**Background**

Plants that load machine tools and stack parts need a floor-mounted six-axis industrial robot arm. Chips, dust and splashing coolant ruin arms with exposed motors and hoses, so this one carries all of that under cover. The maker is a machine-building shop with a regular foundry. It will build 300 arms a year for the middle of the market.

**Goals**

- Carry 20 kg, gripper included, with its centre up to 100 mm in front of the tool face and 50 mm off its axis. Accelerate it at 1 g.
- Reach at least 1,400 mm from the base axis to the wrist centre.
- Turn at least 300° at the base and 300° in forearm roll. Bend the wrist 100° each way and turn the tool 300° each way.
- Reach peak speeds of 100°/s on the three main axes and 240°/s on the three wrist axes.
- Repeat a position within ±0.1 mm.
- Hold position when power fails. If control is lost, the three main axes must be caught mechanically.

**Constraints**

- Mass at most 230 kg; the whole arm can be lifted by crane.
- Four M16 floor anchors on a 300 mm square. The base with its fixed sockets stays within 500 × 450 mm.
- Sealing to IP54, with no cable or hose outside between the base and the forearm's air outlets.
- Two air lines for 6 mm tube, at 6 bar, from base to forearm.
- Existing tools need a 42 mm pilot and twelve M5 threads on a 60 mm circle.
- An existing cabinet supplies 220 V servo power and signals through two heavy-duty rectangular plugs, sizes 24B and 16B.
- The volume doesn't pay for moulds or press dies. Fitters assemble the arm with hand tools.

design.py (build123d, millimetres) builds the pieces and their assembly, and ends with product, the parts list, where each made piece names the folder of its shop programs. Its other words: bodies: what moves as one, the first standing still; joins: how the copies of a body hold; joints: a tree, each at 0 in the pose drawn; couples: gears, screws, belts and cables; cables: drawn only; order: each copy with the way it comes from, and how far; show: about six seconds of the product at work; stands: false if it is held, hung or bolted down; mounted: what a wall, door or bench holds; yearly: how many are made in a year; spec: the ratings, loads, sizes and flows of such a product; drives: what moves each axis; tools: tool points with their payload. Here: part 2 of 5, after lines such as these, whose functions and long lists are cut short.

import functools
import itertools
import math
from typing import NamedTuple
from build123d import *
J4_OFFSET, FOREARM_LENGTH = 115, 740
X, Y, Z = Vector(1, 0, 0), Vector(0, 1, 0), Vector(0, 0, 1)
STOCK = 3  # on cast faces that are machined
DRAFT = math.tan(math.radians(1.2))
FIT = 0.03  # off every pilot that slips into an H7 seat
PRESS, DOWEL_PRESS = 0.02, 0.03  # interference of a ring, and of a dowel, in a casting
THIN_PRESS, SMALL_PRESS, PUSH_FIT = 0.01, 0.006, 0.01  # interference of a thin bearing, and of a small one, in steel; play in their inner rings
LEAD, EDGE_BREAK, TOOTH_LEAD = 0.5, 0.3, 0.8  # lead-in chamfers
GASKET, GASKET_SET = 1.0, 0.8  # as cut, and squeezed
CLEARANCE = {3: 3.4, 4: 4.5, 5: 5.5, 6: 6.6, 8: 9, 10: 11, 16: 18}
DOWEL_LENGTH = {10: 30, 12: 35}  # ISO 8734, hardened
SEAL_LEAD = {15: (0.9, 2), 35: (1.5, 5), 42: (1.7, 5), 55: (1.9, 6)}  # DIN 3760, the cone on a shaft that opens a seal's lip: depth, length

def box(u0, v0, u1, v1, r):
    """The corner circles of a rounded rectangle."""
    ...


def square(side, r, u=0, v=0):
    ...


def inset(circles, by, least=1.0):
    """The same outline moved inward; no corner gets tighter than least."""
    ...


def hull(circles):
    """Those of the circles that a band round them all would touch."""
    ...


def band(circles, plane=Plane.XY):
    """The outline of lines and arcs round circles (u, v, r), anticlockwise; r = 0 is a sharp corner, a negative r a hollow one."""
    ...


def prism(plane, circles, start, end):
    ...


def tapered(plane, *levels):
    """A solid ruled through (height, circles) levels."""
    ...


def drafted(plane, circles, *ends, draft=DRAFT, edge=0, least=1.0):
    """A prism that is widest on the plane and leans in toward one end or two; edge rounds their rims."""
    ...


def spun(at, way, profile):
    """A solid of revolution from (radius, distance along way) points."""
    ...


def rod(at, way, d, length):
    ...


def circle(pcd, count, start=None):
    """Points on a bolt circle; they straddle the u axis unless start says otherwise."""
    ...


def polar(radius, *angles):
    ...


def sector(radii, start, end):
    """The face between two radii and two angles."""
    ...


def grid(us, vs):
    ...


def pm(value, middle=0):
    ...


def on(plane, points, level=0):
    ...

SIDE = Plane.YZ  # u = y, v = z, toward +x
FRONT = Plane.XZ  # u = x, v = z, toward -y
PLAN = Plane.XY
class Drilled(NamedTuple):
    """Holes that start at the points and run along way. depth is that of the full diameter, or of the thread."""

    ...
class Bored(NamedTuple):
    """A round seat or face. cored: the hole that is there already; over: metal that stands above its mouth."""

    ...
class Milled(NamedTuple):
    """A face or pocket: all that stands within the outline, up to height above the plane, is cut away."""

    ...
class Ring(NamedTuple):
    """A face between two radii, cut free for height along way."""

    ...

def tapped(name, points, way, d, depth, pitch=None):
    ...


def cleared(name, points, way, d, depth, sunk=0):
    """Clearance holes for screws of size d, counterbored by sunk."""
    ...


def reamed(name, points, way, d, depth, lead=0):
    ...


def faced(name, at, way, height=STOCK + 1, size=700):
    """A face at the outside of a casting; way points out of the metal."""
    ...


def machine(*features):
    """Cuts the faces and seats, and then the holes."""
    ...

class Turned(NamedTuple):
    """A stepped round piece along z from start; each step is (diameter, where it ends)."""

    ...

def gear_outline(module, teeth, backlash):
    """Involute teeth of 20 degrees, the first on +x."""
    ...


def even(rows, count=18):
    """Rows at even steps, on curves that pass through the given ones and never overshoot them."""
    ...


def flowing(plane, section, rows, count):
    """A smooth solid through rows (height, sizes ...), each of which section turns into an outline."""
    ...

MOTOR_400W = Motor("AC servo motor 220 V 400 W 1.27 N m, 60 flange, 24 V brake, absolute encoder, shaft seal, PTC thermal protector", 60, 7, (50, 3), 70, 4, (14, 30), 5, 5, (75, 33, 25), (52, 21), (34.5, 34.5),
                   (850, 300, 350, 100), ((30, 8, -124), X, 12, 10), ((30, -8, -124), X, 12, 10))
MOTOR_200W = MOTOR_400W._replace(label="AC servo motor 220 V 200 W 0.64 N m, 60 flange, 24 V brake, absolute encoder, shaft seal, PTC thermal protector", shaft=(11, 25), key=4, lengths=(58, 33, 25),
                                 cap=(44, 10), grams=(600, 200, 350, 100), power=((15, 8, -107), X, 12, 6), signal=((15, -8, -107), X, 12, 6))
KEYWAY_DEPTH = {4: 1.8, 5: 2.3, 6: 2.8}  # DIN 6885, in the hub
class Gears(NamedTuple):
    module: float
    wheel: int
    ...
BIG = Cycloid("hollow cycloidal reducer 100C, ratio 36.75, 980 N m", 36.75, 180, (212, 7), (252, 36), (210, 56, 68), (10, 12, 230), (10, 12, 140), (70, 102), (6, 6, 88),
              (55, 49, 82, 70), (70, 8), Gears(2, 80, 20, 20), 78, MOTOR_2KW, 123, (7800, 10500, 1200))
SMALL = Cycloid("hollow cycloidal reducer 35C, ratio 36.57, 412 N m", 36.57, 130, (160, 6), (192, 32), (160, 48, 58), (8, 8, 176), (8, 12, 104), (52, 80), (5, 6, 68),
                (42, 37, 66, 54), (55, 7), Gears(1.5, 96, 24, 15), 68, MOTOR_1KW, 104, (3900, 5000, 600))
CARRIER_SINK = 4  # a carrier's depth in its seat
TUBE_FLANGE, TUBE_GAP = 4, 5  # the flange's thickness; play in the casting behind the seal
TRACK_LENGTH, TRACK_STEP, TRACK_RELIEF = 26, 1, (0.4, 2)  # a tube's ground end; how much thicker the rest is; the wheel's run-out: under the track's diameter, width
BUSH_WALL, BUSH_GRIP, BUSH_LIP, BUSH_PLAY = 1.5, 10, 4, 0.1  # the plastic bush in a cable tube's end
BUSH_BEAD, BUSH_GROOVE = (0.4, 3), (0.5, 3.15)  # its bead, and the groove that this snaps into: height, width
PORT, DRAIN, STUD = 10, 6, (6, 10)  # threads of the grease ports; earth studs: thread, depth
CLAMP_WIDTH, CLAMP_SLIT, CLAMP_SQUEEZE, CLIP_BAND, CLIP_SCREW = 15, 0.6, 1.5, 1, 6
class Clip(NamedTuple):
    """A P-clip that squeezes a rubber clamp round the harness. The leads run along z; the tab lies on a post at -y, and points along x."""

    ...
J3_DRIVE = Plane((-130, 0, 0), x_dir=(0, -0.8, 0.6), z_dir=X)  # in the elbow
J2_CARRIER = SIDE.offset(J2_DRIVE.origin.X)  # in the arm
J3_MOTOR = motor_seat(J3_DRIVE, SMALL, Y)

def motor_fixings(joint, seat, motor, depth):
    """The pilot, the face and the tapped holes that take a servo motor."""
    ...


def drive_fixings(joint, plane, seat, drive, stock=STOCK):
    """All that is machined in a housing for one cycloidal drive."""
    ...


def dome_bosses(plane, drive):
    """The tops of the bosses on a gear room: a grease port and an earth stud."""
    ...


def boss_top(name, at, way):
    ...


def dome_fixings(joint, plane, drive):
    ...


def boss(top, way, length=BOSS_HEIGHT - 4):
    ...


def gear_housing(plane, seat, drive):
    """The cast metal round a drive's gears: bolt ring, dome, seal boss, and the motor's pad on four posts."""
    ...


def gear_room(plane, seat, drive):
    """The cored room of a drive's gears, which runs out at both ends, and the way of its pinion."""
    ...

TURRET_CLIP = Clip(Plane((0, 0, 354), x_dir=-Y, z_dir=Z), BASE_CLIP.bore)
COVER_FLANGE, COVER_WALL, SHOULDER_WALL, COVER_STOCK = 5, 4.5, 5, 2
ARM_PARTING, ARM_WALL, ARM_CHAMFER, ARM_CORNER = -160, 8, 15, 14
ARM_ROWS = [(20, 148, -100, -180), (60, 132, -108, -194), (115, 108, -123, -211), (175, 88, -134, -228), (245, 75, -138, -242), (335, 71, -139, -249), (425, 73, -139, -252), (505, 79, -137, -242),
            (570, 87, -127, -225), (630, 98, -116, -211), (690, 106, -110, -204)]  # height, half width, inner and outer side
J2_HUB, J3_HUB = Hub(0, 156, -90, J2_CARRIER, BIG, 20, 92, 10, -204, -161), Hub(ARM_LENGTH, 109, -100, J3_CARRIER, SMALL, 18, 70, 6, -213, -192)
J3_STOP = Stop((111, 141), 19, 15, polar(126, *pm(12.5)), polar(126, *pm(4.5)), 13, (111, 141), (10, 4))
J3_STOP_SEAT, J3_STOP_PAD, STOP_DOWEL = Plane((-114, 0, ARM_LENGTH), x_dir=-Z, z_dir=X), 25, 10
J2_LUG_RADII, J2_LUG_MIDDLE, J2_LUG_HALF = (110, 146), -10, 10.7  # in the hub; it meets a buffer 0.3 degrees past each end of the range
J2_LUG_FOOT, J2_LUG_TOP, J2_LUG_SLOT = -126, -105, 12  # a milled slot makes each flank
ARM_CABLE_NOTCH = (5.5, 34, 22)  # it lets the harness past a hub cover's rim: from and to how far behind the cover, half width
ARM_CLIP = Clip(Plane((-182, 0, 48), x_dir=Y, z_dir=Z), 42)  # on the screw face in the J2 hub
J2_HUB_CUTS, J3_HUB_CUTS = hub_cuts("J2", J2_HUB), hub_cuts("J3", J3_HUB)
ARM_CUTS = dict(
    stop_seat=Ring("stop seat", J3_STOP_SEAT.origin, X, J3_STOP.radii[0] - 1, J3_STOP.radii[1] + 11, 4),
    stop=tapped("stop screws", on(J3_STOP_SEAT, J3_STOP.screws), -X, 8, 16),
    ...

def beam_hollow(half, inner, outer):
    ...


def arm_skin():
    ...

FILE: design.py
@functools.cache
def arm_room():
    """One passage from hub to hub."""
    with BuildPart() as room:
        add(flowing(PLAN, beam_hollow, ARM_ROWS[1:], 14))
        add(prism(J3_STOP_SEAT, [(u, v, 14) for u, v in J3_STOP.screws], -J3_STOP_PAD, 0), mode=Mode.SUBTRACT)
        for hub in (J2_HUB, J3_HUB):
            face, centre, skirt = hub.plane.origin.X, (0, 0, hub.height), hub.drive.body[0] / 2 + 0.5
            back = face - hub.wall - STOCK
            way, cup = hub.drive.tube[2] / 2 + 2, hub.radius - 16
            add(spun(centre, X, [(0, back), (skirt, back), (cup + ARM_WALL, face - 3), (cup + ARM_WALL, 0), (0, 0)]), mode=Mode.SUBTRACT)
            add(spun(centre, X, [(hub.room, hub.outside - 9), (hub.room + 17, hub.outside - 9), (hub.room + 17, hub.outside + 13), (hub.room, hub.outside + 13)]), mode=Mode.SUBTRACT)
            add(spun(centre, X, [(0, hub.outside - 15), (hub.room, hub.outside - 15), (hub.room, back - 4), (hub.room - 4, back), (way, back), (way, face + CARRIER_SINK + STOCK),
                                 (cup - 3, face + CARRIER_SINK + STOCK), (cup, face + CARRIER_SINK + 6), (cup, hub.inside + 9), (0, hub.inside + 9)]))
        near, far, half = ARM_CABLE_NOTCH
        for hub, side in ((J2_HUB, 1), (J3_HUB, -1)):
            add(prism(PLAN.offset(hub.height), box(hub.outside + near, -half, hub.outside + far, half, 6), side * (hub.room - 8), side * (hub.room + 24)))
        lug = J2_CARRIER * sector(J2_LUG_RADII, *pm(J2_LUG_HALF + 1, J2_LUG_MIDDLE))
        extrude(lug, J2_LUG_TOP + COVER_STOCK - J2_CARRIER.origin.X, dir=X, mode=Mode.SUBTRACT)
    return room.part


def make_upper_arm():
    with BuildPart() as arm:
        add(arm_skin())
        add(arm_room(), mode=Mode.SUBTRACT)
        machine(*J2_HUB_CUTS.values(), *J3_HUB_CUTS.values(), *ARM_CUTS.values())
    return arm.part


# ---------------------------------------------------------------- elbow
ELBOW_BACK, ELBOW_SEAM, ELBOW_WALL = -98, 76, 7
EGG = [(0, 0, 106), (J3_MOTOR.origin.Y, J3_MOTOR.origin.Z, 87)]
EGG_LEAN = math.tan(math.radians(5))
EGG_SEAM = inset(EGG, ELBOW_SEAM * EGG_LEAN)
J4_FACE, J4_BARREL = -228, 72
J4_GEARS, J4_RATIO = Gears(1, 100, 44, 12), 50
J4_DRIVE = Plane((0, J4_FACE, J4_OFFSET), x_dir=Z, z_dir=-Y)  # levels run toward the forearm
J4_MOTOR = Plane((0, -128, J4_OFFSET + J4_GEARS.distance), x_dir=-Z, z_dir=-Y)
J4_WALL, J4_SPIGOT, J4_CASE_SCREWS, J4_TUBE, J4_SEAL = 12, (110, 8), (5, 12, 132), (35, 30), (47, 7)
J4_BOX, J4_BOX_REAR = [(-196, 36, 16), (-37, 30, 10), (-37, 221, 10), (-196, 215, 16)], -30
J4_BOX_ROWS = [(-214, 69, 52), (-25, 54, 52)]  # y, radius at the axis, half width at the top
J4_REAR = Plane((0, J4_BOX_REAR, 0), x_dir=-X, z_dir=Y)
J4_WINDOW = box(-37, 142, 37, 224, 14)
ELBOW_BOSSES, ELBOW_BOSS_TOP, ELBOW_GUSSET = [(0, -108), (0, -46)], 250, (18, 52)  # a gusset slopes forward from each: its width, its reach
J4_PLATE_SEAT, J4_FILLER = -226, J4_OFFSET + 84
ELBOW_COVER_SCREWS = [(-143, 31), (-66, -62), (70, -58), (52, 75), (-52, 122)]
REAR_COVER_SCREWS = grid(pm(42.5), (150, 208))
J3_DOG_ANGLE, J3_DOG_HALF = 145, 32  # it meets a buffer 1 degree past each end of the range
J3_DOG_SEAT = Plane((ELBOW_BACK, 0, 0), x_dir=Y.rotate(Axis.X, J3_DOG_ANGLE), z_dir=-X)
J3_DOG_SCREWS, J3_DOG_DOWELS = (polar(sum(J3_STOP.radii) / 2, *pm(angle)) for angle in (22, 9))
ELBOW_STEP = (box(-174, 56, -150, 80, 5), 54)  # between the J4 barrel and the cover's seam: outline, face
J3_CLAMP_BOSS, J3_CLAMP_SEAT, J3_CLAMP_FACE = 64, 52, -5  # beyond the end of the J3 tube: outside, bore, x
J4_DRAIN = Vector(-66, -185, J4_OFFSET)
J3_CUTS = drive_fixings("J3", J3_DRIVE, J3_MOTOR, SMALL, J3_DRIVE.origin.X + SMALL.spigot[1] - ELBOW_BACK) | dome_fixings("J3", J3_DRIVE, SMALL)
J3_CUTS["tube"] = J3_CUTS["tube"]._replace(depth=J3_CLAMP_FACE - CLAMP_WIDTH + 1 - J3_CUTS["tube"].at.X)
J3_COLLAR = (J3_CUTS["case_face"].d + 2 * ELBOW_WALL, J3_CUTS["case_face"].at.X - ELBOW_BACK + ELBOW_WALL)  # the wall round the reducer's sunk flange: diameter, length
J4_CUTS = dict(
    case_face=Bored("J4 reducer face", J4_DRIVE.origin, Y, 2 * J4_BARREL + 8, 0, J4_SPIGOT[0] - 2 * STOCK, over=STOCK + 1),
    spigot=Bored("J4 reducer seat", J4_DRIVE.origin, Y, J4_SPIGOT[0], J4_SPIGOT[1] + 1, J4_SPIGOT[0] - 2 * STOCK, 2 * LEAD, fit=True),
    case=tapped("J4 case screws", on(J4_DRIVE, circle(J4_CASE_SCREWS[2], J4_CASE_SCREWS[1])), Y, J4_CASE_SCREWS[0], 14),
    tube=Bored("J4 tube way", Vector(0, J4_MOTOR.origin.Y - J4_WALL, J4_OFFSET), Y, J4_TUBE[0] + TUBE_GAP, J4_WALL + 5, over=1),
    seal=Bored("J4 tube seal", Vector(0, J4_MOTOR.origin.Y - J4_WALL, J4_OFFSET), Y, J4_SEAL[0], J4_SEAL[1], J4_TUBE[0] + 3, 2 * LEAD, 1, True),
    **motor_fixings("J4", J4_MOTOR, MOTOR_400W, 9))
J4_CUTS["pilot"] = J4_CUTS["pilot"]._replace(depth=J4_WALL)
ELBOW_CUTS = dict(
    back=faced("arm side", (ELBOW_BACK, 0, 0), -X),
    seam=faced("cover seam", (ELBOW_SEAM, 0, 0), X),
    cover=tapped("cover screws", on(SIDE, ELBOW_COVER_SCREWS, ELBOW_SEAM), -X, 5, 12),
    dog=tapped("dog screws", on(J3_DOG_SEAT, J3_DOG_SCREWS), X, 8, 16),
    dog_dowels=reamed("dog dowels", on(J3_DOG_SEAT, J3_DOG_DOWELS), X, STOP_DOWEL - DOWEL_PRESS, DOWEL_LENGTH[STOP_DOWEL] - J3_STOP.thick),
    clamp=Bored("cable clamp seat", X * J3_CLAMP_FACE, -X, J3_CLAMP_SEAT, CLAMP_WIDTH, J3_CUTS["tube"].cored, 2 * LEAD, 1),
    rear=Milled("rear face", J4_REAR, box(-70, 136, 70, 260, 9.5), 6),
    rear_screws=tapped("rear cover screws", on(J4_REAR, REAR_COVER_SCREWS), -Y, 4, 11),
    plate=Milled("filler face", FRONT.offset(-J4_PLATE_SEAT), box(-30, J4_OFFSET + J4_BARREL, 30, 240, 9.5), 6),
    filler=tapped("grease filler", [Vector(0, J4_PLATE_SEAT, J4_FILLER)], Y, 8, 26),
    drain_face=Bored("J4 drain face", J4_DRAIN, X, 19, 0, over=5),
    drain=tapped("J4 drain", [J4_DRAIN], X, PORT, 17),
    bosses=Milled("boss tops", PLAN.offset(ELBOW_BOSS_TOP), box(-30, -135, 30, -20, 9.5), STOCK + 1),
    eyes=tapped("lifting threads", on(PLAN, ELBOW_BOSSES, ELBOW_BOSS_TOP), -Z, 8, 17))  # for the shop's eyebolt, which lifts the elbow with the forearm and is not delivered


def egg(by, start, end):
    return tapered(SIDE, (start, inset(EGG, by - start * DRAFT)), (0, inset(EGG, by)), (end, inset(EGG, by + end * EGG_LEAN)))


def j4_barrel():
    return Solid.make_cone(J4_BARREL, J4_BARREL - 9, 150, Plane(J4_DRIVE.origin - Y * STOCK, x_dir=Z, z_dir=Y))


def j4_box():
    """The J4 motor's box, blended into the barrel under it."""
    with BuildPart() as hood:
        add(tapered(FRONT, *((-y, [(0, J4_OFFSET, r), (half - 9, 260, 9), (9 - half, 260, 9)]) for y, r, half in J4_BOX_ROWS[::-1])))
        add(drafted(SIDE, J4_BOX, -90, 90), mode=Mode.INTERSECT)
        fillet([e for e in hood.edges() if abs((e @ 0.5).X) > 40 and (e @ 0.5).Z > J4_OFFSET + 20 and ((e @ 0.5).Y < -200 or (e @ 0.5).Z > 205)], 9)
        add(j4_barrel())
        fillet([edge for edge in hood.edges(Select.NEW) if (edge @ 0.5).Y < J4_FACE + 140], 8)
    return hood.part


@functools.cache
def elbow_skin():
    with BuildPart() as skin:
        add(egg(0, ELBOW_BACK - STOCK, ELBOW_SEAM + STOCK))
        add(j4_barrel())
        fillet([edge for edge in skin.edges(Select.NEW) if (edge @ 0.5).Y < J4_FACE + 146], 8)
        add(j4_box())
        add(rod((0, J4_PLATE_SEAT - STOCK, J4_FILLER - 3), Y, 46, 20))
        add(drafted(SIDE, *ELBOW_STEP, edge=3))
        for x, y in ELBOW_BOSSES:
            add(Solid.make_cone(19, 12, ELBOW_BOSS_TOP + STOCK - 225, Plane((x, y, 225))))
            add(drafted(SIDE, [(y - ELBOW_GUSSET[1], 227, 2), (y, 227, 2), (y - 12, ELBOW_BOSS_TOP - 3, 2)], *pm(ELBOW_GUSSET[0] / 2), edge=1.5, least=2))
    return skin.part


@functools.cache
def elbow_room():
    """Two motor rooms and two gear rooms."""
    wall, room = J4_MOTOR.origin.Y - J4_WALL, J4_SPIGOT[0] / 2
    lobe = [(0, J4_OFFSET, room), (0, J4_MOTOR.origin.Z, 27)]
    with BuildPart() as hollow:
        add(egg(ELBOW_WALL, ELBOW_BACK + ELBOW_WALL + 1, ELBOW_SEAM + STOCK + 6))
        add(prism(J4_REAR, box(-43, 95, 43, 224, 12), J4_MOTOR.origin.Y - J4_BOX_REAR, -16))
        add(prism(J4_REAR, J4_WINDOW, -20, 9))
        add(prism(J4_REAR, box(-35, 105, 35, 150, 5), -20, -ELBOW_WALL - 1))
        add(prism(FRONT, inset(lobe, -9), -J4_MOTOR.origin.Y - STOCK, 240), mode=Mode.SUBTRACT)
        add(prism(J4_MOTOR, square(90, 5), -STOCK, 9), mode=Mode.SUBTRACT)
        add(gear_housing(J3_DRIVE, J3_MOTOR, SMALL), mode=Mode.SUBTRACT)
        add(rod(X * ELBOW_BACK, X, *J3_COLLAR), mode=Mode.SUBTRACT)
        add([rod(p, -X, 17, 21) for p in on(SIDE, ELBOW_COVER_SCREWS, ELBOW_SEAM + STOCK)], mode=Mode.SUBTRACT)
        add([rod(p, X, 24, 25) for p in on(J3_DOG_SEAT, J3_DOG_SCREWS + J3_DOG_DOWELS)], mode=Mode.SUBTRACT)
        add([boss(top, -X) for top in dome_bosses(J3_DRIVE, SMALL)], mode=Mode.SUBTRACT)
        add(rod(X * J3_CLAMP_FACE, -X, J3_CLAMP_BOSS, 2 * CLAMP_WIDTH), mode=Mode.SUBTRACT)
        add(rod(X * J3_CLAMP_FACE, -X, J3_CUTS["tube"].cored, 2 * CLAMP_WIDTH))
        add(gear_room(J3_DRIVE, J3_MOTOR, SMALL))
        add(prism(FRONT, lobe, -wall, 198))
        add(spun(J4_DRIVE.origin, Y, [(0, -9), (room - STOCK, -9), (room - STOCK, 6), (room - 1, 8), (room - 1, 40), (0, 40)]))
    return hollow.part


def make_elbow_housing():
    with BuildPart() as elbow:
        add(elbow_skin())
        add(elbow_room(), mode=Mode.SUBTRACT)
        machine(*J3_CUTS.values(), *J4_CUTS.values(), *ELBOW_CUTS.values())
    return elbow.part


# ---------------------------------------------------------------- elbow cover and rear cover; z = 0 is the seam
ELBOW_COVER_ROWS = [(-COVER_STOCK, EGG_SEAM), (12, inset(EGG_SEAM, 2)), (22, [(-2, 2, 92), (-72, 54, 77)]), (32, [(-13, 9, 83), (-73, 54, 74)]), (42, [(-32, 23, 73), (-74, 54, 71)]),
                    (54, [(-50, 36, 65), (-76, 54, 68)]), (71, [(-60, 42, 60), (-79, 54, 64)]), (78, [(-61, 43, 54), (-79, 54, 58)])]
ELBOW_COVER_SEAT = 8
ELBOW_COVER_CUTS = dict(rim=faced("rim", (0, 0, 0), -Z, 8), screws=cleared("cover screws", on(PLAN, ELBOW_COVER_SCREWS, ELBOW_COVER_SEAT + 2), -Z, 5, ELBOW_COVER_SEAT + 3, 2))
REAR_COVER_ROWS = [(-COVER_STOCK, box(-50, 137, 50, 229, 13)), (52, box(-45, 140, 45, 218, 13))]
REAR_COVER_SEAT = 8
REAR_COVER_CUTS = dict(rim=faced("rim", (0, 0, 0), -Z, 8), screws=cleared("cover screws", on(PLAN, REAR_COVER_SCREWS, REAR_COVER_SEAT + 2), -Z, 4, REAR_COVER_SEAT + 3, 2))


def dome(rows, wall=0):
    """A smooth body through (height, two circles) rows; with wall, the room inside it."""
    flat, rings = [(height - wall * min(max(height, 0) / 30, 1), *a, *b) for height, (a, b) in rows], []
    for height, *sizes in even(flat, 20):
        ring = band(inset([sizes[:3], sizes[3:]], wall), PLAN.offset(height))
        start = ring.edges()[0].length / 2 / ring.length
        rings.append(Wire([Edge.make_spline([ring @ ((start + k / 28) % 1) for k in range(28)], periodic=True, parameters=list(range(29)))]))
    return Solid.make_loft(rings)


def screw_notch(u, v, way, radius, floor):
    """A recess for a screw's head and key that is open upward and along way."""
    out = Vector(way).normalized() * 25
    return drafted(PLAN.offset(floor), [(u, v, radius), (u + out.X, v + out.Y, radius + 4)], 80, draft=-DRAFT)


@functools.cache
def elbow_cover_skin():
    with BuildPart() as skin:
        add(dome(ELBOW_COVER_ROWS))
        for u, v in ELBOW_COVER_SCREWS:
            centre = max(EGG_SEAM, key=lambda c: c[2] - math.dist(c[:2], (u, v)))
            add(screw_notch(u, v, (u - centre[0], v - centre[1]), 5.5, ELBOW_COVER_SEAT + 2), mode=Mode.SUBTRACT)
    return skin.part


def elbow_cover_room():
    with BuildPart() as room:
        add(dome(ELBOW_COVER_ROWS, COVER_WALL))
        add([rod((u, v, -COVER_STOCK - 1), Z, 21, 80) for u, v in ELBOW_COVER_SCREWS], mode=Mode.SUBTRACT)
    return room.part


def make_elbow_cover():
    with BuildPart() as cover:
        add(elbow_cover_skin())
        add(elbow_cover_room(), mode=Mode.SUBTRACT)
        machine(*ELBOW_COVER_CUTS.values())
    return cover.part


@functools.cache
def rear_cover_skin():
    with BuildPart() as skin:
        add(tapered(PLAN, *REAR_COVER_ROWS))
        fillet(skin.edges().group_by(Axis.Z)[-1], 7)
        add([screw_notch(u, v, (u, 0), 4.5, REAR_COVER_SEAT + 2) for u, v in REAR_COVER_SCREWS], mode=Mode.SUBTRACT)
    return skin.part


def rear_cover_room():
    (low, mouth), (high, top) = REAR_COVER_ROWS
    with BuildPart() as room:
        add(tapered(PLAN, (low, inset(mouth, COVER_WALL)), (high - COVER_WALL, inset(top, COVER_WALL - 0.5))))
        fillet(room.edges().group_by(Axis.Z)[-1], 3)
        add([rod((u, v, low - 1), Z, 18, 57) for u, v in REAR_COVER_SCREWS], mode=Mode.SUBTRACT)
    return room.part


def make_rear_cover():
    with BuildPart() as cover:
        add(rear_cover_skin())
        add(rear_cover_room(), mode=Mode.SUBTRACT)
        machine(*REAR_COVER_CUTS.values())
    return cover.part


# ---------------------------------------------------------------- forearm
FOREARM_FLANGE, FOREARM_FLANGE_RADIUS, FOREARM_SCREWS, FOREARM_PILOT = (-291, -301), 67, (6, 8, 114), (60, 3)
NECK_FOOT, NECK_BORE = 51, 44
FOREARM_HALF, FOREARM_HIGH, FOREARM_LOW, FORK_HALF_GAP, FOREARM_WALL = 56, 74, -68, 47.5, 7
NECK_ROWS = [(300, 48, 48, -48, 47), (336, 48.5, 48.5, -48.5, 46), (360, 53, 63, -59, 34), (382, 55.5, 74, -68, 18),
             *((y, FOREARM_HALF, FOREARM_HIGH + 2, FOREARM_LOW - 2, 9) for y in (404, 424))]  # from J3: half width, top, bottom, corner
FORK_ROOT = [(-18, -612, 19), (0, -631.5, 0), (18, -612, 19), (70, -548, 5), (-70, -548, 5)]
J5_AXIS = Vector(0, -FOREARM_LENGTH, 0)
J5_BELT_CENTRES, J5_RATIO = 175, 100
J5_MOTOR = Plane((0, J5_BELT_CENTRES - FOREARM_LENGTH, 50), x_dir=Y, z_dir=Z)
J5_SEAT, J5_SPLINE, J5_WAY, J5_CASE_SCREWS = 56.5, (85, 7), 69, (3, 12, 75)  # the circular spline of a flat size 25 set: diameter, thickness
J5_BEARING, J5_BEARING_FLANGE = (40, 52, 7, 44.2), (54, 1.5)  # bore, outside, width, inner ring: 6808 in the upper prong, F6808 in the lower
J5_PLATE, J5_PLATE_SCREWS = (44, 35, 5), grid(pm(37.5), pm(22))  # half sizes and thickness
J5_COVER_FLANGE, J5_COVER_REAR = 3, -512
J5_COVER_OUTLINE = [(0, -FOREARM_LENGTH, 52.5), (42.5, J5_COVER_REAR - 10, 10), (-42.5, J5_COVER_REAR - 10, 10)]
J5_COVER_SCREWS = [(u, v - FOREARM_LENGTH) for u, v in circle(98, 4)[2:]] + grid(pm(48.5), (-690, -620, J5_COVER_REAR - 11))
COIL_FLOOR, COIL_ROOM = -55, 76  # the room in which the J6 leads wind and unwind
CHANNEL_DEPTH, WRIST_CONNECTOR_SCREWS = 12, grid([0], (-664, -654))
WRIST_CONNECTOR, WRIST_CONNECTOR_HIGH, WRIST_CONNECTOR_FOOT = (-22, -692, 22, -670), 17, 3.5  # x0, y0, x1, y1
WRIST_SOCKETS = [((u, WRIST_CONNECTOR[3] + 6, WRIST_CONNECTOR_HIGH / 2), Y, 12, 6) for u in pm(14)]  # for power and for the encoder
HOOD_OUTLINE = [(0, -717, 36), (0, -566, 42)]
HOOD_SCREWS = grid(pm(31), [-694]) + grid(pm(34), [-625]) + grid(pm(22), [-539])
LID_SCREWS = [(u, v - FOREARM_LENGTH) for u, v in circle(86, 4)[2:]] + grid(pm(34), (-490, -436))
FOREARM_SIDE, FOREARM_LAND = SIDE.offset(FOREARM_HALF + 3), box(-572, -63, -399, 64, 8)  # the raised face under the plate
FOREARM_CORNER_PADS = [box(-446, low, -415, high, 2) for low, high in ((56, FOREARM_HIGH + 2.5), (FOREARM_LOW - 2.5, -50))]  # they square the edges above and below the plate
FOREARM_PLATE, FOREARM_WINDOW = box(-558, -44, -407, 44, 4), box(-520, -32, -420, 32, 10)
FOREARM_PLATE_SCREWS = grid((-552, -482.5, -413), pm(38))
PAD_SIZE, PAD_CENTRES, PAD_SCREW_PITCH = (44, 16, 3), grid([-535], pm(54)), 28
INSPECTION_PLUG = Vector(0, -478, FOREARM_HIGH)
FOREARM_STUD, FOREARM_CLIP = Vector(-39, -490, 17), Clip(Plane((0, -450, 0), x_dir=-Z, z_dir=-Y), 30)  # behind the window
FOREARM_TAB, FOREARM_TAB_SIZE = (-565, 2), (11, 26, 2)  # the zero mark of J5
FOREARM_TOP, FOREARM_BOTTOM = PLAN.offset(FOREARM_HIGH), Plane((0, 0, FOREARM_LOW), x_dir=-X, z_dir=-Z)
J5_COVER_SEAT = FOREARM_TOP.offset(-J5_COVER_FLANGE - GASKET_SET)
LIP_DROP = 1.5  # takes the feather edge off the lip round the cover
FOREARM_END = FRONT.offset(-FOREARM_FLANGE[0])
J5_Y = J5_MOTOR.origin.Y
FOREARM_CUTS = dict(
    flange=faced("flange face", FOREARM_END.origin, Y),
    pilot=Bored("J4 pilot", FOREARM_END.origin, -Y, FOREARM_PILOT[0], FOREARM_PILOT[1] + 0.5, NECK_BORE, LEAD, fit=True),
    screws=cleared("flange screws", on(FOREARM_END, circle(FOREARM_SCREWS[2], FOREARM_SCREWS[1])), -Y, FOREARM_SCREWS[0], 16),
    heads=Ring("screw face", Vector(0, FOREARM_FLANGE[1], 0), -Y, NECK_FOOT, 90, 8),
    dowel=reamed("clocking dowel", on(FOREARM_END, circle(FOREARM_SCREWS[2], 1, 0)), -Y, 6, 7),
    top=faced("belt side", (0, -600, FOREARM_HIGH), Z),
    bottom=faced("cable side", (0, -600, FOREARM_LOW), -Z),
    recess=Milled("cover recess", J5_COVER_SEAT, inset(J5_COVER_OUTLINE, -0.9), J5_COVER_FLANGE + GASKET_SET),
    lip=Milled("lip of the recess", FOREARM_TOP.offset(-LIP_DROP), box(-FOREARM_HALF, -FOREARM_LENGTH - FOREARM_HALF, FOREARM_HALF, J5_COVER_REAR, 10), LIP_DROP),
    motor=Milled("motor plate seat", PLAN.offset(J5_MOTOR.origin.Z), box(-44.5, J5_Y - 40, 44.5, J5_Y + 40, 9.5), 21),
    well=Milled("motor well", PLAN.offset(26), box(-31.5, J5_Y - 37, 31.5, J5_Y + 36, 5.5), J5_MOTOR.origin.Z - 26),
    seat=Bored("J5 reducer seat", J5_AXIS + J5_COVER_SEAT.origin, -Z, J5_SPLINE[0], J5_COVER_SEAT.origin.Z - J5_SEAT, 0, LEAD, fit=True),
    way=Bored("J5 support way", J5_AXIS + Z * J5_SEAT, -Z, J5_WAY, 11, 0, LEAD),
    case=tapped("J5 case screws", on(Plane(J5_AXIS), circle(J5_CASE_SCREWS[2], J5_CASE_SCREWS[1]), J5_SEAT), -Z, J5_CASE_SCREWS[0], 10),
    plate=tapped("motor plate screws", on(Plane(J5_MOTOR.origin), J5_PLATE_SCREWS), -Z, 4, 10),
    cover=tapped("belt cover screws", on(J5_COVER_SEAT, J5_COVER_SCREWS), -Z, 3, 8),
    plug_thread=tapped("inspection plug", [INSPECTION_PLUG], -Z, 24, 13, 1.5),
    coil=Bored("coil room", J5_AXIS + Z * COIL_FLOOR, Z, COIL_ROOM, 0, over=16),
    bearing=Bored("lower bearing seat", J5_AXIS + Z * COIL_FLOOR, Z, J5_BEARING[1] - PRESS, 9, 0, EDGE_BREAK, fit=True),
    channel=Milled("cable channel", FOREARM_BOTTOM.offset(-CHANNEL_DEPTH), box(-25, -730, 25, -580, 9.5), CHANNEL_DEPTH),
    exit=Milled("motor clearance", FOREARM_BOTTOM.offset(-16), box(-32.5, J5_Y - 37, 32.5, J5_Y + 20, 5.5), 16),
    leads=Milled("J5 lead way", FOREARM_BOTTOM.offset(-16), box(-17, J5_Y, 17, J5_Y + 85, 5.5), 16),
    connector=tapped("wrist connector screws", on(FOREARM_BOTTOM, WRIST_CONNECTOR_SCREWS, -CHANNEL_DEPTH), Z, 3, 5.5),
    hood=tapped("hood screws", on(FOREARM_BOTTOM, HOOD_SCREWS), Z, 4, 12),
    lid=tapped("lid screws", on(FOREARM_BOTTOM, LID_SCREWS), Z, 4, 12),
    side=Milled("plate face", FOREARM_SIDE, box(-580, -90, -385, 90, 9.5), STOCK),
    earth_face=boss_top("earth stud", FOREARM_STUD, -X),
    earth=tapped("earth stud", [FOREARM_STUD], -X, *STUD),
    clip=FOREARM_CLIP.thread(),
    tab=tapped("mark plate screw", on(FOREARM_SIDE, [FOREARM_TAB]), -X, 3, 6),
    notch=Drilled("J5 axis mark", [J5_AXIS + Vector(FOREARM_HALF, 0, 67)], -X, 5, 1),
    plate_screws=tapped("plate screws", on(FOREARM_SIDE, FOREARM_PLATE_SCREWS), -X, 4, 14),
    pads=tapped("pad screws", on(FOREARM_SIDE, [(y, z) for u, z in PAD_CENTRES for y in pm(PAD_SCREW_PITCH / 2, u)]), -X, 4, 8.5))


def neck_section(half, top, bottom, r):
    """Highest at the parting."""
    rise = (half - r) * DRAFT
    return [(half - r, bottom + r, r), (half - r, top - r, r), (0, top + rise + r * DRAFT ** 2, 0), (r - half, top - r, r), (r - half, bottom + r, r), (0, bottom - rise - r * DRAFT ** 2, 0)]


def neck_hollow(half, top, bottom, r):
    wall = FOREARM_WALL + 1
    return box(wall - half, bottom + wall + 0.5, half - wall, top - wall - 0.5, max(r - wall, 6))


@functools.cache
def forearm_skin():
    shoulder, *sizes = NECK_ROWS[-1]
    end = Face(band(neck_section(*sizes), FRONT.offset(FOREARM_LENGTH)))
    with BuildPart() as skin:
        add(prism(FRONT, neck_section(*sizes), shoulder, FOREARM_LENGTH))
        revolve(end.split(SIDE, Keep.TOP), Axis(J5_AXIS, -Z), 180)
        gap = tapered(SIDE, *((x, box(-900, -half, -566, half, 3)) for x in (-60, 0, 60) for half in [FORK_HALF_GAP + abs(x) * DRAFT]))
        add(gap.cut(prism(PLAN, FORK_ROOT, -60, 60)), mode=Mode.SUBTRACT)
        add(flowing(FRONT, neck_section, NECK_ROWS, 13))
        add(spun(FOREARM_END.origin, -Y, [(0, -COVER_STOCK), (FOREARM_FLANGE_RADIUS, -COVER_STOCK), (FOREARM_FLANGE_RADIUS, 11), (NECK_FOOT + 1, 12.5), (NECK_FOOT - 4, 17), (0, 17)]))
        add(drafted(FOREARM_SIDE.offset(-8), FOREARM_LAND, 8 + COVER_STOCK))
        add([drafted(SIDE, pad, FOREARM_HALF + 1) for pad in FOREARM_CORNER_PADS])
    return skin.part


@functools.cache
def forearm_room():
    hollow, floor = neck_hollow(*NECK_ROWS[-1][1:]), FOREARM_LOW + FOREARM_WALL + 3
    with BuildPart() as room:
        add(prism(FRONT, hollow, NECK_ROWS[-1][0], -J5_COVER_REAR - 12))
        add(prism(FRONT, box(-47, floor, 47, 30, 8), 480, 572))
        add(prism(FRONT, box(-33, floor + 1, 33, 29, 6), 480, 37 - J5_Y))
        add(flowing(FRONT, neck_hollow, [(311, *NECK_ROWS[0][1:]), *NECK_ROWS[1:]], 9))
        add(rod(FOREARM_END.origin + Y * 9, -Y, NECK_BORE, 40))
        add(prism(SIDE, FOREARM_WINDOW, 0, FOREARM_SIDE.origin.X + 9))
        add([boss(FOREARM_STUD, -X), FOREARM_CLIP.post(FOREARM_CLIP.seat.X + FOREARM_HALF - 4)], mode=Mode.SUBTRACT)
    return room.part


def make_forearm():
    with BuildPart() as forearm:
        add(forearm_skin())
        add(forearm_room(), mode=Mode.SUBTRACT)
        machine(*FOREARM_CUTS.values())
    return forearm.part


# ---------------------------------------------------------------- side covers of the forearm; z = 0 is the face that bears
J5_HUMP_ROWS = [(-COVER_STOCK, [(0, -740, 32), (0, J5_Y - 2, 41)]), (19, [(0, -740, 23), (0, J5_Y - 1, 27)])]  # to cover the pulleys
J5_RIDGE_ROWS = [(15, [(0, -722, 19), (0, -700, 19)]), (21, [(0, -721, 17), (0, -701, 17)])]
BELT_COVER_CUTS = dict(rim=faced("rim", (0, -620, 0), -Z, 8), screws=cleared("cover screws", on(PLAN, J5_COVER_SCREWS), Z, 3, J5_COVER_FLANGE + 1))
HOOD_HEIGHT, HOOD_SEAT, HOOD_BOSSES = 13, 8, [(0, -700, 13), (0, J5_Y - 8, 27)]
HOOD_ROOM = [(0, -723, 24), (0, -567, 29)]
LID_THICK = 2
HOOD_CUTS = dict(rim=faced("rim", (0, -640, 0), -Z, 8), screws=cleared("hood screws", on(PLAN, HOOD_SCREWS, 22), -Z, 4, 23, 22 - HOOD_SEAT))

@functools.cache
def belt_cover_skin():
    with BuildPart() as skin:
        add(tapered(PLAN, *J5_HUMP_ROWS))
        fillet(skin.edges().group_by(Axis.Z)[-1], 3)
        add(tapered(PLAN, *J5_RIDGE_ROWS))
        fillet(skin.edges().group_by(Axis.Z)[-1], 1.5)
        add(drafted(PLAN.offset(-COVER_STOCK), J5_COVER_OUTLINE, COVER_STOCK + J5_COVER_FLANGE))
    return skin.part


def belt_cover_room():
    with BuildPart() as room:
        add(tapered(PLAN, (-COVER_STOCK, inset(J5_HUMP_ROWS[0][1], 4)), (15.5, inset(J5_HUMP_ROWS[1][1], 2.5))))
    return room.part


def make_belt_cover():
    with BuildPart() as cover:
        add(belt_cover_skin())
        add(belt_cover_room(), mode=Mode.SUBTRACT)
        machine(*BELT_COVER_CUTS.values())
    return cover.part


@functools.cache
def hood_skin():
    with BuildPart() as skin:
        add(drafted(PLAN.offset(-COVER_STOCK), HOOD_OUTLINE, HOOD_HEIGHT + COVER_STOCK, draft=3 * DRAFT, edge=4))
        for hump in HOOD_BOSSES:
            add(drafted(PLAN.offset(HOOD_HEIGHT - 1), [hump], 4, draft=0.5))
    return skin.part


def hood_room():
    with BuildPart() as room:
        add(drafted(PLAN.offset(-COVER_STOCK), HOOD_ROOM, HOOD_HEIGHT + COVER_STOCK - 4, draft=3 * DRAFT, edge=2))
    return room.part


def make_cable_hood():
    with BuildPart() as hood:
        add(hood_skin())
        add(hood_room(), mode=Mode.SUBTRACT)
        machine(*HOOD_CUTS.values())
    return hood.part


# ---------------------------------------------------------------- wrist body
NOSE_RADIUS, NOSE_FACE, NOSE_RECESS = 45, -36, (86, 5)
WRIST_BOX, WRIST_HALF, WRIST_REAR = box(-22, -43, 98, 39, 6), 40, 95
WRIST_TOP, WRIST_SOLE = 45.5, -45.5
J5_RECESS, J5_OUTPUT_FACE, J5_OUTPUT_BOSS, J5_PILOT = 58, 42, (43, 2), (20, 3)  # boss and pilot: diameter, height
# Nine M5 in 2 d of thread, at 9 kN each, carry 146 N m by friction; a dowel in the tenth place keeps the zero.
J5_OUTPUT_SCREW, J5_DOWEL, J5_DOWEL_DEPTH = 5, (6, 18), 7
J5_DOWEL_AT, *J5_OUTPUT_SCREWS = circle(30, 10, 90)
# A lug under the J5 support runs in a slot of the wrist's boss. An overrun crushes a block of soft aluminium at the slot's end; it and the upper bearing are then renewed.
J5_BOSS, J5_SLOT, J5_SLOT_HALF, J5_STOP_CORNER = 77, 70, 148, 2  # diameters; degrees to each side; inside corners of slot and lug
J5_SLOT_FLOOR = Plane(Z * (J5_OUTPUT_FACE - J5_OUTPUT_BOSS[1]), x_dir=Y, z_dir=Z)
J5_LUG_HALF = 5  # it meets a buffer 1 degree past each end of the range
J5_BUFFER_ANGLE, J5_BUFFER_WIDTH, J5_BUFFER_THICK = 22, 5.5, 5
TRUNNION_PILOT, TRUNNION_BORE, TRUNNION_SCREWS = (26, 2.5), 23, (3, 6, 32)
J6_MOTOR = Plane((0, NOSE_FACE + NOSE_RECESS[1], 0), x_dir=-Z, z_dir=-Y)
J6_RATIO, J6_SCREW_CIRCLE = 50, 77
J6_SCREWS = polar(J6_SCREW_CIRCLE / 2, *pm(24), *pm(24, 180))
WRIST_END, GUARD_SEAT = Plane((0, WRIST_REAR - GASKET_SET, 0), x_dir=-X, z_dir=Y), WRIST_HALF + 2
WRIST_WINDOW = box(-31.5, -36.5, 31.5, 31.5, 5)
GUARD_SCREW, GUARD_REAR_SCREWS = (34, 9), grid([35.5], (-25, 21))
WRIST_CUTS = dict(
    nose=faced("nose", (0, NOSE_FACE, 0), -Y),
    recess=Bored("motor ring seat", Vector(0, NOSE_FACE, 0), Y, *NOSE_RECESS, 60, LEAD, fit=True),
    screws=tapped("J6 screws", on(J6_MOTOR, J6_SCREWS), Y, 4, 15),
    rear=faced("rear face", WRIST_END.origin, Y, STOCK + 2),
    rear_screws=tapped("guard screws", on(WRIST_END, GUARD_REAR_SCREWS), -Y, 3, 8),
    top=Bored("J5 boss", Vector(0, 0, WRIST_TOP), -Z, 80, 0, over=STOCK + 1),
    seat=Bored("J5 hub face", Vector(0, 0, WRIST_TOP), -Z, J5_RECESS, WRIST_TOP - J5_OUTPUT_FACE, 0, LEAD),
    pilot=Bored("J5 hub pilot", Vector(0, 0, J5_OUTPUT_FACE), -Z, J5_PILOT[0], J5_PILOT[1] + 0.5, 0, LEAD, fit=True),
    moat=Ring("J5 support clearance", J5_SLOT_FLOOR.origin, Z, J5_OUTPUT_BOSS[0] / 2, J5_RECESS / 2, J5_OUTPUT_BOSS[1]),
    output=tapped("J5 output screws", on(PLAN, J5_OUTPUT_SCREWS, J5_OUTPUT_FACE), -Z, J5_OUTPUT_SCREW, 12.5),
    dowel=reamed("J5 dowel", on(PLAN, [J5_DOWEL_AT], J5_OUTPUT_FACE), -Z, J5_DOWEL[0], J5_DOWEL_DEPTH, EDGE_BREAK),
    sole=faced("trunnion boss", (0, 0, WRIST_SOLE), -Z),
    way=Bored("cable way", Vector(0, 0, WRIST_SOLE), Z, TRUNNION_BORE, 10),
    trunnion=Bored("trunnion pilot", Vector(0, 0, WRIST_SOLE), Z, TRUNNION_PILOT[0], TRUNNION_PILOT[1] + 0.5, TRUNNION_BORE, LEAD),
    trunnion_screws=tapped("trunnion screws", on(PLAN, circle(TRUNNION_SCREWS[2], TRUNNION_SCREWS[1], 0), WRIST_SOLE), Z, TRUNNION_SCREWS[0], 10.5),
    side=Milled("guard seat", SIDE.offset(GUARD_SEAT), box(8, -46, 100, 44, 9.5), STOCK),
    guard=tapped("guard screw", on(SIDE, [GUARD_SCREW], GUARD_SEAT), -X, 8, 14))


@functools.cache
def wrist_skin():
    with BuildPart() as skin:
        add(drafted(SIDE, WRIST_BOX, -WRIST_HALF, WRIST_HALF, edge=4))
        add(spun((0, NOSE_FACE, 0), Y, [(0, -STOCK), (NOSE_RADIUS, -STOCK), (NOSE_RADIUS, 18), (NOSE_RADIUS - 7, 32), (0, 32)]))
        add(spun((0, 0, 0), Z, [(0, 30), (J5_BOSS / 2, 30), (J5_BOSS / 2, WRIST_TOP + 1.6), (0, WRIST_TOP + 3.8)]))
        add(spun((0, 0, 0), -Z, [(0, 30), (29, 30), (28, 1.5 - WRIST_SOLE), (0, STOCK - WRIST_SOLE)]))
        add(drafted(SIDE.offset(WRIST_HALF - 4), box(20, -36, 90, 34, 4), 8))
    return skin.part


def wrist_room():
    with BuildPart() as room:
        add(prism(FRONT, square(62.5, 5), 0, 9 - NOSE_FACE))
        add(prism(FRONT, WRIST_WINDOW, -WRIST_REAR - 9, 11))
    return room.part


def j5_slot():
    with BuildSketch(J5_SLOT_FLOOR) as slot:
        add(sector((J5_OUTPUT_BOSS[0] / 2 + 1, J5_SLOT / 2), *pm(J5_SLOT_HALF)))
        fillet(vertices().group_by(Axis.X)[0], J5_STOP_CORNER)
    return slot.sketch


def make_wrist_body():
    with BuildPart() as wrist:
        add(wrist_skin())
        add(wrist_room(), mode=Mode.SUBTRACT)
        machine(*WRIST_CUTS.values())
        extrude(j5_slot(), WRIST_TOP - J5_SLOT_FLOOR.origin.Z, dir=Z, mode=Mode.SUBTRACT)
    return wrist.part


# ---------------------------------------------------------------- gears, tubes and pulleys
def slab(outline, thick, *holes):
    """A flat piece from z = 0; holes are (points, diameter) or outlines."""
    with BuildPart() as piece:
        extrude(outline if isinstance(outline, Face) else Face(band(outline)), thick, dir=Z)
        for hole in holes:
            add([rod((u, v, 0), Z, hole[1], thick) for u, v in hole[0]] if isinstance(hole, tuple) else prism(PLAN, hole, 0, thick), mode=Mode.SUBTRACT)
    return piece.part


def toothed(blank, gears, teeth):
    """A turned blank whose last step carries the teeth; their ends are chamfered, so that they find their mesh."""
    *hub, (tip, end) = blank.outer
    start = hub[0][1] if hub else blank.start
    with BuildPart() as gear:
        extrude(Face(Pos(0, 0, start) * gear_outline(gears.module, teeth, gears.backlash)), end - start, dir=Z)
        add([spun(Z * level, way, [(tip / 2 - blank.edge - 1, -1), (tip / 2 + 1, -1), (tip / 2 + 1, blank.edge + 1)]) for level, way in ((start, Z), (end, -Z))], mode=Mode.SUBTRACT)
        if hub:
            add(spun((0, 0, 0), Z, [(0, blank.start), *blank.profile()[:3], (0, start)]))
        add(spun((0, 0, 0), Z, [(0, blank.start), *blank.profile(inside=True), (0, end)]), mode=Mode.SUBTRACT)
    return gear.part


def keyway(bore, key, start, end):
    return prism(PLAN, box(0, -key / 2, bore / 2 + KEYWAY_DEPTH[key], key / 2, 0.05), start, end)


def wheel_blank(drive):
    return Turned(0, [(drive.gears.module * (drive.gears.wheel + 2), drive.gears.width)], [(drive.hub[0], drive.gears.width)], TOOTH_LEAD, EDGE_BREAK)


def wheel_holes(drive):
    size, count, pcd = drive.hub_screws
    return cleared("hub screws", on(PLAN, circle(pcd, count), drive.gears.width), -Z, size, drive.gears.width + 1, size + 1)


def centre_gear(drive):
    with BuildPart() as gear:
        add(toothed(wheel_blank(drive), drive.gears, drive.gears.wheel))
        machine(wheel_holes(drive))
    return gear.part


def make_large_centre_gear():
    return centre_gear(BIG)


def make_small_centre_gear():
    return centre_gear(SMALL)


J4_HUB, J4_HUB_LEVEL, J4_HUB_SCREWS = (44, 68), -38, (4, 4, 55)
J4_GEAR = Turned(0, [(J4_HUB[1], 32), (J4_GEARS.module * (J4_GEARS.wheel + 2), 32 + J4_GEARS.width)], [(J4_HUB[0], 4), (J4_TUBE[0] + 3, 32 + J4_GEARS.width)], TOOTH_LEAD, EDGE_BREAK)
J4_GEAR_HOLES = cleared("hub screws", on(PLAN, circle(J4_HUB_SCREWS[2], J4_HUB_SCREWS[1]), J4_GEAR.outer[1][1]), -Z, J4_HUB_SCREWS[0], J4_GEAR.outer[1][1] + 1, 8)


def make_j4_gear():
    with BuildPart() as gear:
        add(toothed(J4_GEAR, J4_GEARS, J4_GEARS.wheel))
        machine(J4_GEAR_HOLES)
    return gear.part


def pinion_blank(gears, motor):
    """It stands on the shaft's shoulder, and ends 1 past the shaft so that the end washer clamps it."""
    end = motor.shaft[1] + 1
    return Turned(motor.shoulder, [(min(math.floor(gears.module * (gears.pinion - 2.5)) - 1, 2 * motor.shaft[0]), end - gears.width - 2), (gears.module * (gears.pinion + 2), end)], [(motor.shaft[0], end)], TOOTH_LEAD, EDGE_BREAK)


def pinion(gears, motor):
    blank = pinion_blank(gears, motor)
    with BuildPart() as gear:
        add(toothed(blank, gears, gears.pinion))
        add(keyway(motor.shaft[0], motor.key, blank.start, blank.outer[1][1]), mode=Mode.SUBTRACT)
    return gear.part


def make_large_pinion():
    return pinion(BIG.gears, BIG.motor)


def make_j3_pinion():
    return pinion(SMALL.gears, SMALL.motor)


def make_j4_pinion():
    return pinion(J4_GEARS, MOTOR_400W)


def turned(blank, *holes):
    with BuildPart() as piece:
        revolve(blank.section(), Axis.Z)
        machine(*blank.recesses(), *holes)
    return piece.part


def seal_tube(track, bore, length, root):
    """Behind a long cone, its free end is hardened and plunge-ground for the lip seal. Each end has a groove for a bush."""
    (under, relief), (depth, width), shoulder, floor = TRACK_RELIEF, BUSH_GROOVE, length - TRACK_LENGTH, BUSH_GRIP + BUSH_PLAY / 2
    return Turned(0, [root, (track + TRACK_STEP, shoulder), (track, length)], [(bore, length)], LEAD, EDGE_BREAK, nose=SEAL_LEAD[track], necks=[(track - under, shoulder, shoulder + relief)],
                  grooves=[(bore + 2 * depth, start, start + width) for start in (floor - width, length - floor)])


def tube_blank(drive):
    track, bore, flange, _ = drive.tube
    return seal_tube(track, bore, drive.motor_level, (flange, TUBE_FLANGE))


def tube_holes(drive):
    return cleared("flange screws", on(PLAN, circle(drive.tube[3], 4)), Z, 4, TUBE_FLANGE + 1)


def make_large_cable_tube():
    return turned(tube_blank(BIG), tube_holes(BIG))


def make_j3_cable_tube():
    return turned(tube_blank(SMALL), tube_holes(SMALL))


def bush_blank(outside, bore, *_):
    """It keeps the leads off the steel's edge. Its bead snaps into the tube, so that warmth only tightens it."""
    height, width = BUSH_BEAD
    return Turned(-BUSH_GRIP, [(bore + 2 * height, 0), (outside, BUSH_LIP)], [(bore - 2 * BUSH_WALL, BUSH_LIP)], LEAD, 0.8, necks=[(bore - BUSH_PLAY, width - BUSH_GRIP, 0)])


def make_large_tube_bush():
    return turned(bush_blank(*BIG.tube))


def make_j3_tube_bush():
    return turned(bush_blank(*SMALL.tube))


def make_j4_tube_bush():
    return turned(bush_blank(*J4_TUBE))


class Lead(NamedTuple):
    d: float
    place: tuple  # across and through the bundle
    last: str  # the link whose clamp it leaves from


LINKS = ["base", "turret", "arm", "elbow", "forearm"]
BUNDLE = {"J1 power": Lead(11, (-10.2, 9.6), "turret"), "J1 signal": Lead(6.5, (-15.3, 2.3), "turret"), "J2 power": Lead(11, (12.7, 7.9), "turret"), "J2 signal": Lead(6.5, (1.7, 17.1), "turret"),
          "J3 power": Lead(9, (-2.1, -13.5), "elbow"), "J3 signal": Lead(6.5, (-9.3, -10.1), "elbow"), "J4 power": Lead(8, (9.6, -7), "elbow"), "J4 signal": Lead(6.5, (-11.2, -3.6), "elbow"),
          "J5 power": Lead(8, (6.3, 0.6), "forearm"), "J5 signal": Lead(6.5, (2.1, -6.7), "forearm"), "J6 power": Lead(8, (-1.1, 6.3), "forearm"), "J6 signal": Lead(6.5, (-6.7, 1.4), "forearm"),
          "air 1": Lead(6, (-0.7, -0.9), "forearm"), "air 2": Lead(6, (-4.3, -6), "forearm"),
          "turret earth": Lead(4, (7.2, 16.9), "turret"), "arm earth": Lead(4, (12.2, -1.4), "arm"), "elbow earth": Lead(4, (6.5, -12.5), "elbow"), "forearm earth": Lead(4, (5.1, 6.6), "forearm")}
MIDDLES = dict(turret=(0.7, 1.1), arm=(0, -3.9), elbow=(0, -3.9), forearm=(0, 0))  # of the leads that reach each link; they are 39, 29, 29 and 21 across
RIBBON = (1.6, 8)  # the two screened flat leads that cross J5: thickness, width


def place_in(link, lead):
    return Vector(lead.place) - Vector(MIDDLES[link])


def cable_clamp(bore, link):
    """A slit rubber bush that is wrapped round the leads to that link; its seat is smaller, and squeezes it onto them."""
    leads = [(at.X, at.Y, lead.d / 2) for lead in BUNDLE.values() if LINKS.index(lead.last) >= LINKS.index(link) for at in [place_in(link, lead)]]
    with BuildPart() as clamp:
        with BuildSketch():
            Circle((bore + CLAMP_SQUEEZE) / 2)
            add(Face(band(hull(leads))), mode=Mode.SUBTRACT)
            Rectangle(CLAMP_SLIT, bore, align=(Align.CENTER, Align.MAX), mode=Mode.SUBTRACT)
        extrude(amount=CLAMP_WIDTH)
    return clamp.part


def make_cable_clamp():
    return cable_clamp(TURRET_CLIP.bore, "turret")


def make_arm_cable_clamp():
    return cable_clamp(BIG.tube[1], "arm")


def make_hub_cable_clamp():
    return cable_clamp(ARM_CLIP.bore, "elbow")


def make_elbow_cable_clamp():
    return cable_clamp(J3_CLAMP_SEAT, "elbow")


def make_forearm_cable_clamp():
    return cable_clamp(FOREARM_CLIP.bore, "forearm")


J4_TUBE_LENGTH, J4_TUBE_SEAT = 174, 26  # it is bonded into the J4 ring, up to its shoulder
J4_CABLE_TUBE = seal_tube(*J4_TUBE, J4_TUBE_LENGTH, (J4_TUBE[0], J4_TUBE_SEAT))


def make_j4_cable_tube():
    return turned(J4_CABLE_TUBE)


BELT_PITCH, BELT_WIDTH, BELT_BACK, PULLEY_TEETH = 5, 9, 1.7, 20  # HTD 450-5M-9
PULLEY_RIM, PULLEY_GROOVE = BELT_PITCH * PULLEY_TEETH / math.pi - 1.14, (3.2, 2.2)  # groove: width, depth
PULLEY_FLANGE, PULLEY_FOOT, PULLEY_TOP = (36, 1.5), 71.7, 81.5  # the teeth's levels in the forearm
PULLEY_BORE = [(MOTOR_200W.shaft[0], PULLEY_TOP)]
MOTOR_PULLEY = Turned(J5_MOTOR.origin.Z + MOTOR_200W.shoulder, [(24, PULLEY_FOOT - 2), (PULLEY_FLANGE[0], PULLEY_FOOT), (PULLEY_RIM, PULLEY_TOP)], PULLEY_BORE, EDGE_BREAK)  # its two flanges guide the belt
REDUCER_PULLEY = Turned(PULLEY_FOOT, [(PULLEY_RIM, PULLEY_TOP)], PULLEY_BORE, EDGE_BREAK)


def pulley(blank):
    width, depth = PULLEY_GROOVE
    with BuildPart() as wheel:
        revolve(blank.section(), Axis.Z)
        add(keyway(MOTOR_200W.shaft[0], MOTOR_200W.key, blank.start, PULLEY_TOP), mode=Mode.SUBTRACT)
        with BuildSketch(PLAN.offset(PULLEY_FOOT)):
            with PolarLocations(PULLEY_RIM / 2 - depth + 4, PULLEY_TEETH):
                SlotOverall(8, width)
        extrude(amount=PULLEY_TOP - PULLEY_FOOT, mode=Mode.SUBTRACT)
    return wheel.part


def make_motor_pulley():
    return pulley(MOTOR_PULLEY)


def make_reducer_pulley():
    return pulley(REDUCER_PULLEY)


def make_pulley_flange():
    return slab([(0, 0, PULLEY_FLANGE[0] / 2)], PULLEY_FLANGE[1], ([(0, 0)], CLEARANCE[4]))


J5_PLATE_SLOT = 3  # travel to each side, to tension the belt
J5_PLATE_CUTS = dict(pilot=Bored("motor pilot", Z * 0, Z, MOTOR_200W.pilot[0], J5_PLATE[2] + 0.5, MOTOR_200W.pilot[0] - 2, LEAD, fit=True),
                     screws=tapped("motor screws", on(PLAN, circle(MOTOR_200W.pcd, 4)), Z, MOTOR_200W.screw, J5_PLATE[2] + 1.5))


def j5_plate_blank():
    slots = [[(u, v - J5_PLATE_SLOT, 2.5), (u, v + J5_PLATE_SLOT, 2.5)] for u, v in J5_PLATE_SCREWS]
    return slab(box(-J5_PLATE[0], -J5_PLATE[1], J5_PLATE[0], J5_PLATE[1], 9), J5_PLATE[2], ([(0, 0)], J5_PLATE_CUTS["pilot"].cored), *slots)


def make_j5_motor_plate():
    with BuildPart() as plate:
        add(j5_plate_blank())
        machine(*J5_PLATE_CUTS.values())
    return plate.part


# The wrist turns on two bearings: its hub in the upper one, its trunnion in the lower. The strain wave set lies above the hub, between a support and a cap.
# Only the outer rings are pressed. The upper inner ring lies between the hub's shoulder and the wrist's boss.
J5_UPPER_LEVEL, J5_LOWER_LEVEL = J5_OUTPUT_FACE, COIL_FLOOR - J5_BEARING_FLANGE[1]
J5_HUB_BEARING, J5_CAP_BEARING = (8, 16, 5, 10.6), (15, 24, 5, 17.9)  # 688 and 6802 carry the wave generator
J5_HUB_BEARING_LEVEL, J5_CAP_BEARING_LEVEL = 45, 63
J5_CUP, J5_CUP_FOOT, J5_CUP_BOSS = 63.5, 50.5, 3  # the flexspline
J5_SPLINE_FOOT = J5_SEAT + 3
J5_SPLINE_TOP, J5_CAP_RIM, J5_CAP_STEP, J5_CAP_TOP = J5_SPLINE_FOOT + J5_SPLINE[1], 69, 70.5, PULLEY_FOOT - 0.5
J5_SEAL, WRIST_PORT = (J5_CAP_BEARING[0], 21, 3), 4  # in the cap: shaft, outside, width; the thread of the J5 and J6 grease ports
J5_SUPPORT_NECK = (J5_RECESS - 1, WRIST_TOP + 0.5)  # it dips into the wrist's boss and carries the lug: diameter, where it ends
J5_SUPPORT = Turned(J5_UPPER_LEVEL - 1, [(J5_WAY - 0.5, J5_SEAT), (J5_SPLINE[0] - FIT, J5_SPLINE_FOOT)],
                    [(J5_BEARING[1] - 3, J5_UPPER_LEVEL), (J5_BEARING[1] - THIN_PRESS, J5_UPPER_LEVEL + J5_BEARING[2]), (J5_CUP + 2, J5_SPLINE_FOOT)], EDGE_BREAK)
J5_HUB = Turned(J5_OUTPUT_FACE - J5_PILOT[1], [(J5_PILOT[0] - FIT, J5_OUTPUT_FACE), (J5_BEARING[0] - PUSH_FIT, J5_UPPER_LEVEL + J5_BEARING[2]), (44, J5_CUP_FOOT), (J5_PILOT[0] - FIT, J5_CUP_FOOT + 2.5)],
                [(9, J5_HUB_BEARING_LEVEL - 0.5), (13, J5_HUB_BEARING_LEVEL), (J5_HUB_BEARING[1] - SMALL_PRESS, J5_CUP_FOOT + 2.5)], EDGE_BREAK)
J5_CAP = Turned(J5_CAP_BEARING_LEVEL, [(30, J5_SPLINE_TOP), (J5_SPLINE[0] - FIT, J5_CAP_RIM), (60, J5_CAP_STEP), (27, J5_CAP_TOP)],
                [(J5_CAP_BEARING[1] - SMALL_PRESS, J5_CAP_BEARING_LEVEL + J5_CAP_BEARING[2]), (J5_SEAL[1], J5_CAP_TOP)], EDGE_BREAK)
# The shim is chosen at assembly, from 0.5 to 1.2 in steps of 0.05, to be 0.15 thicker than the gap that is measured.
# Prongs and balls give by so much, which preloads both bearings with about 300 N.
WRIST_SHIM = (J5_BEARING[0] + 0.2, 44, 0.8)  # bore, outside, thickness
TRUNNION_SHOULDER = J5_LOWER_LEVEL - WRIST_SHIM[2]
TRUNNION_PLAY, BEARING_FLOAT, TRUNNION_END = 0.2, 0.1, TRUNNION_SHOULDER - 1.5  # it centres itself in the bearing before it is tightened
TRUNNION = Turned(TRUNNION_END, [(WRIST_SHIM[1], TRUNNION_SHOULDER), (J5_BEARING[0] - PUSH_FIT, WRIST_SOLE), (TRUNNION_PILOT[0] - TRUNNION_PLAY, WRIST_SOLE + TRUNNION_PILOT[1])],
                  [(TRUNNION_BORE, WRIST_SOLE + TRUNNION_PILOT[1])], EDGE_BREAK)
COIL_HUB, COIL_HUB_NOSE, COIL_HUB_SPIGOT, COIL_HUB_SCREWS = (39, 8.7), 24, 2, polar(15, *pm(90))  # under the trunnion: diameter, thickness; the radius of its nose
COIL_END = 195  # the angle at which the flat leads enter the nose
TRUNNION_CUTS = dict(screws=cleared("flange screws", on(PLAN, circle(TRUNNION_SCREWS[2], TRUNNION_SCREWS[1], 0), TRUNNION_END), Z, TRUNNION_SCREWS[0], 14.5)._replace(head=(6, 4.5)),
                     hub=tapped("coil hub screws", on(PLAN, COIL_HUB_SCREWS, TRUNNION_END), Z, 3, 7))
COIL_HUB_HOLES = cleared("screws", on(PLAN, COIL_HUB_SCREWS, TRUNNION_END - COIL_HUB[1]), Z, 3, COIL_HUB[1], 3.5)


def j5_case_holes(top, thick):
    return cleared("case screws", on(PLAN, circle(J5_CASE_SCREWS[2], J5_CASE_SCREWS[1]), top), -Z, J5_CASE_SCREWS[0], thick + 0.5)


def j5_output_holes(top, thick):
    return dict(screws=cleared("output screws", on(PLAN, J5_OUTPUT_SCREWS, top), -Z, J5_OUTPUT_SCREW, thick + 0.5), dowel=reamed("dowel", on(PLAN, [J5_DOWEL_AT], top), -Z, J5_DOWEL[0], thick + 1))


J5_SUPPORT_HOLES, J5_CAP_HOLES = j5_case_holes(J5_SPLINE_FOOT, J5_SPLINE_FOOT - J5_SEAT), j5_case_holes(J5_CAP_RIM, J5_CAP_RIM - J5_SPLINE_TOP)
J5_HUB_HOLES = j5_output_holes(J5_CUP_FOOT, J5_CUP_FOOT - J5_OUTPUT_FACE)
J5_PORT = tapped("grease port", [Vector(0, 24, J5_CAP_STEP)], -Z, WRIST_PORT, J5_CAP_STEP - J5_SPLINE_TOP + 1.5)  # between the belt's strands


def j5_neck():
    """The neck's outline, with the lug toward the motor."""
    diameter, level = J5_SUPPORT_NECK
    with BuildSketch(PLAN.offset(level)) as neck:
        Circle(diameter / 2)
        add(sector((J5_BEARING[1] / 2, J5_SLOT / 2), *pm(J5_LUG_HALF, 90)))
        fillet(vertices().group_by(Axis.Y)[-2], J5_STOP_CORNER)
    return neck.sketch


def make_j5_support():
    level = J5_SUPPORT_NECK[1]
    with BuildPart() as support:
        add(turned(J5_SUPPORT, J5_SUPPORT_HOLES))
        with BuildSketch(PLAN.offset(level)):
            Circle(J5_SPLINE[0] / 2)
            add(j5_neck(), mode=Mode.SUBTRACT)
        extrude(amount=J5_SUPPORT.start - level, mode=Mode.SUBTRACT)
    return support.part


def make_j5_hub():
    return turned(J5_HUB, *J5_HUB_HOLES.values())


def make_j5_cap():
    return turned(J5_CAP, J5_CAP_HOLES, J5_PORT)


def make_wrist_shim():
    bore, outside, thick = WRIST_SHIM
    return slab([(0, 0, outside / 2)], thick, ([(0, 0)], bore))
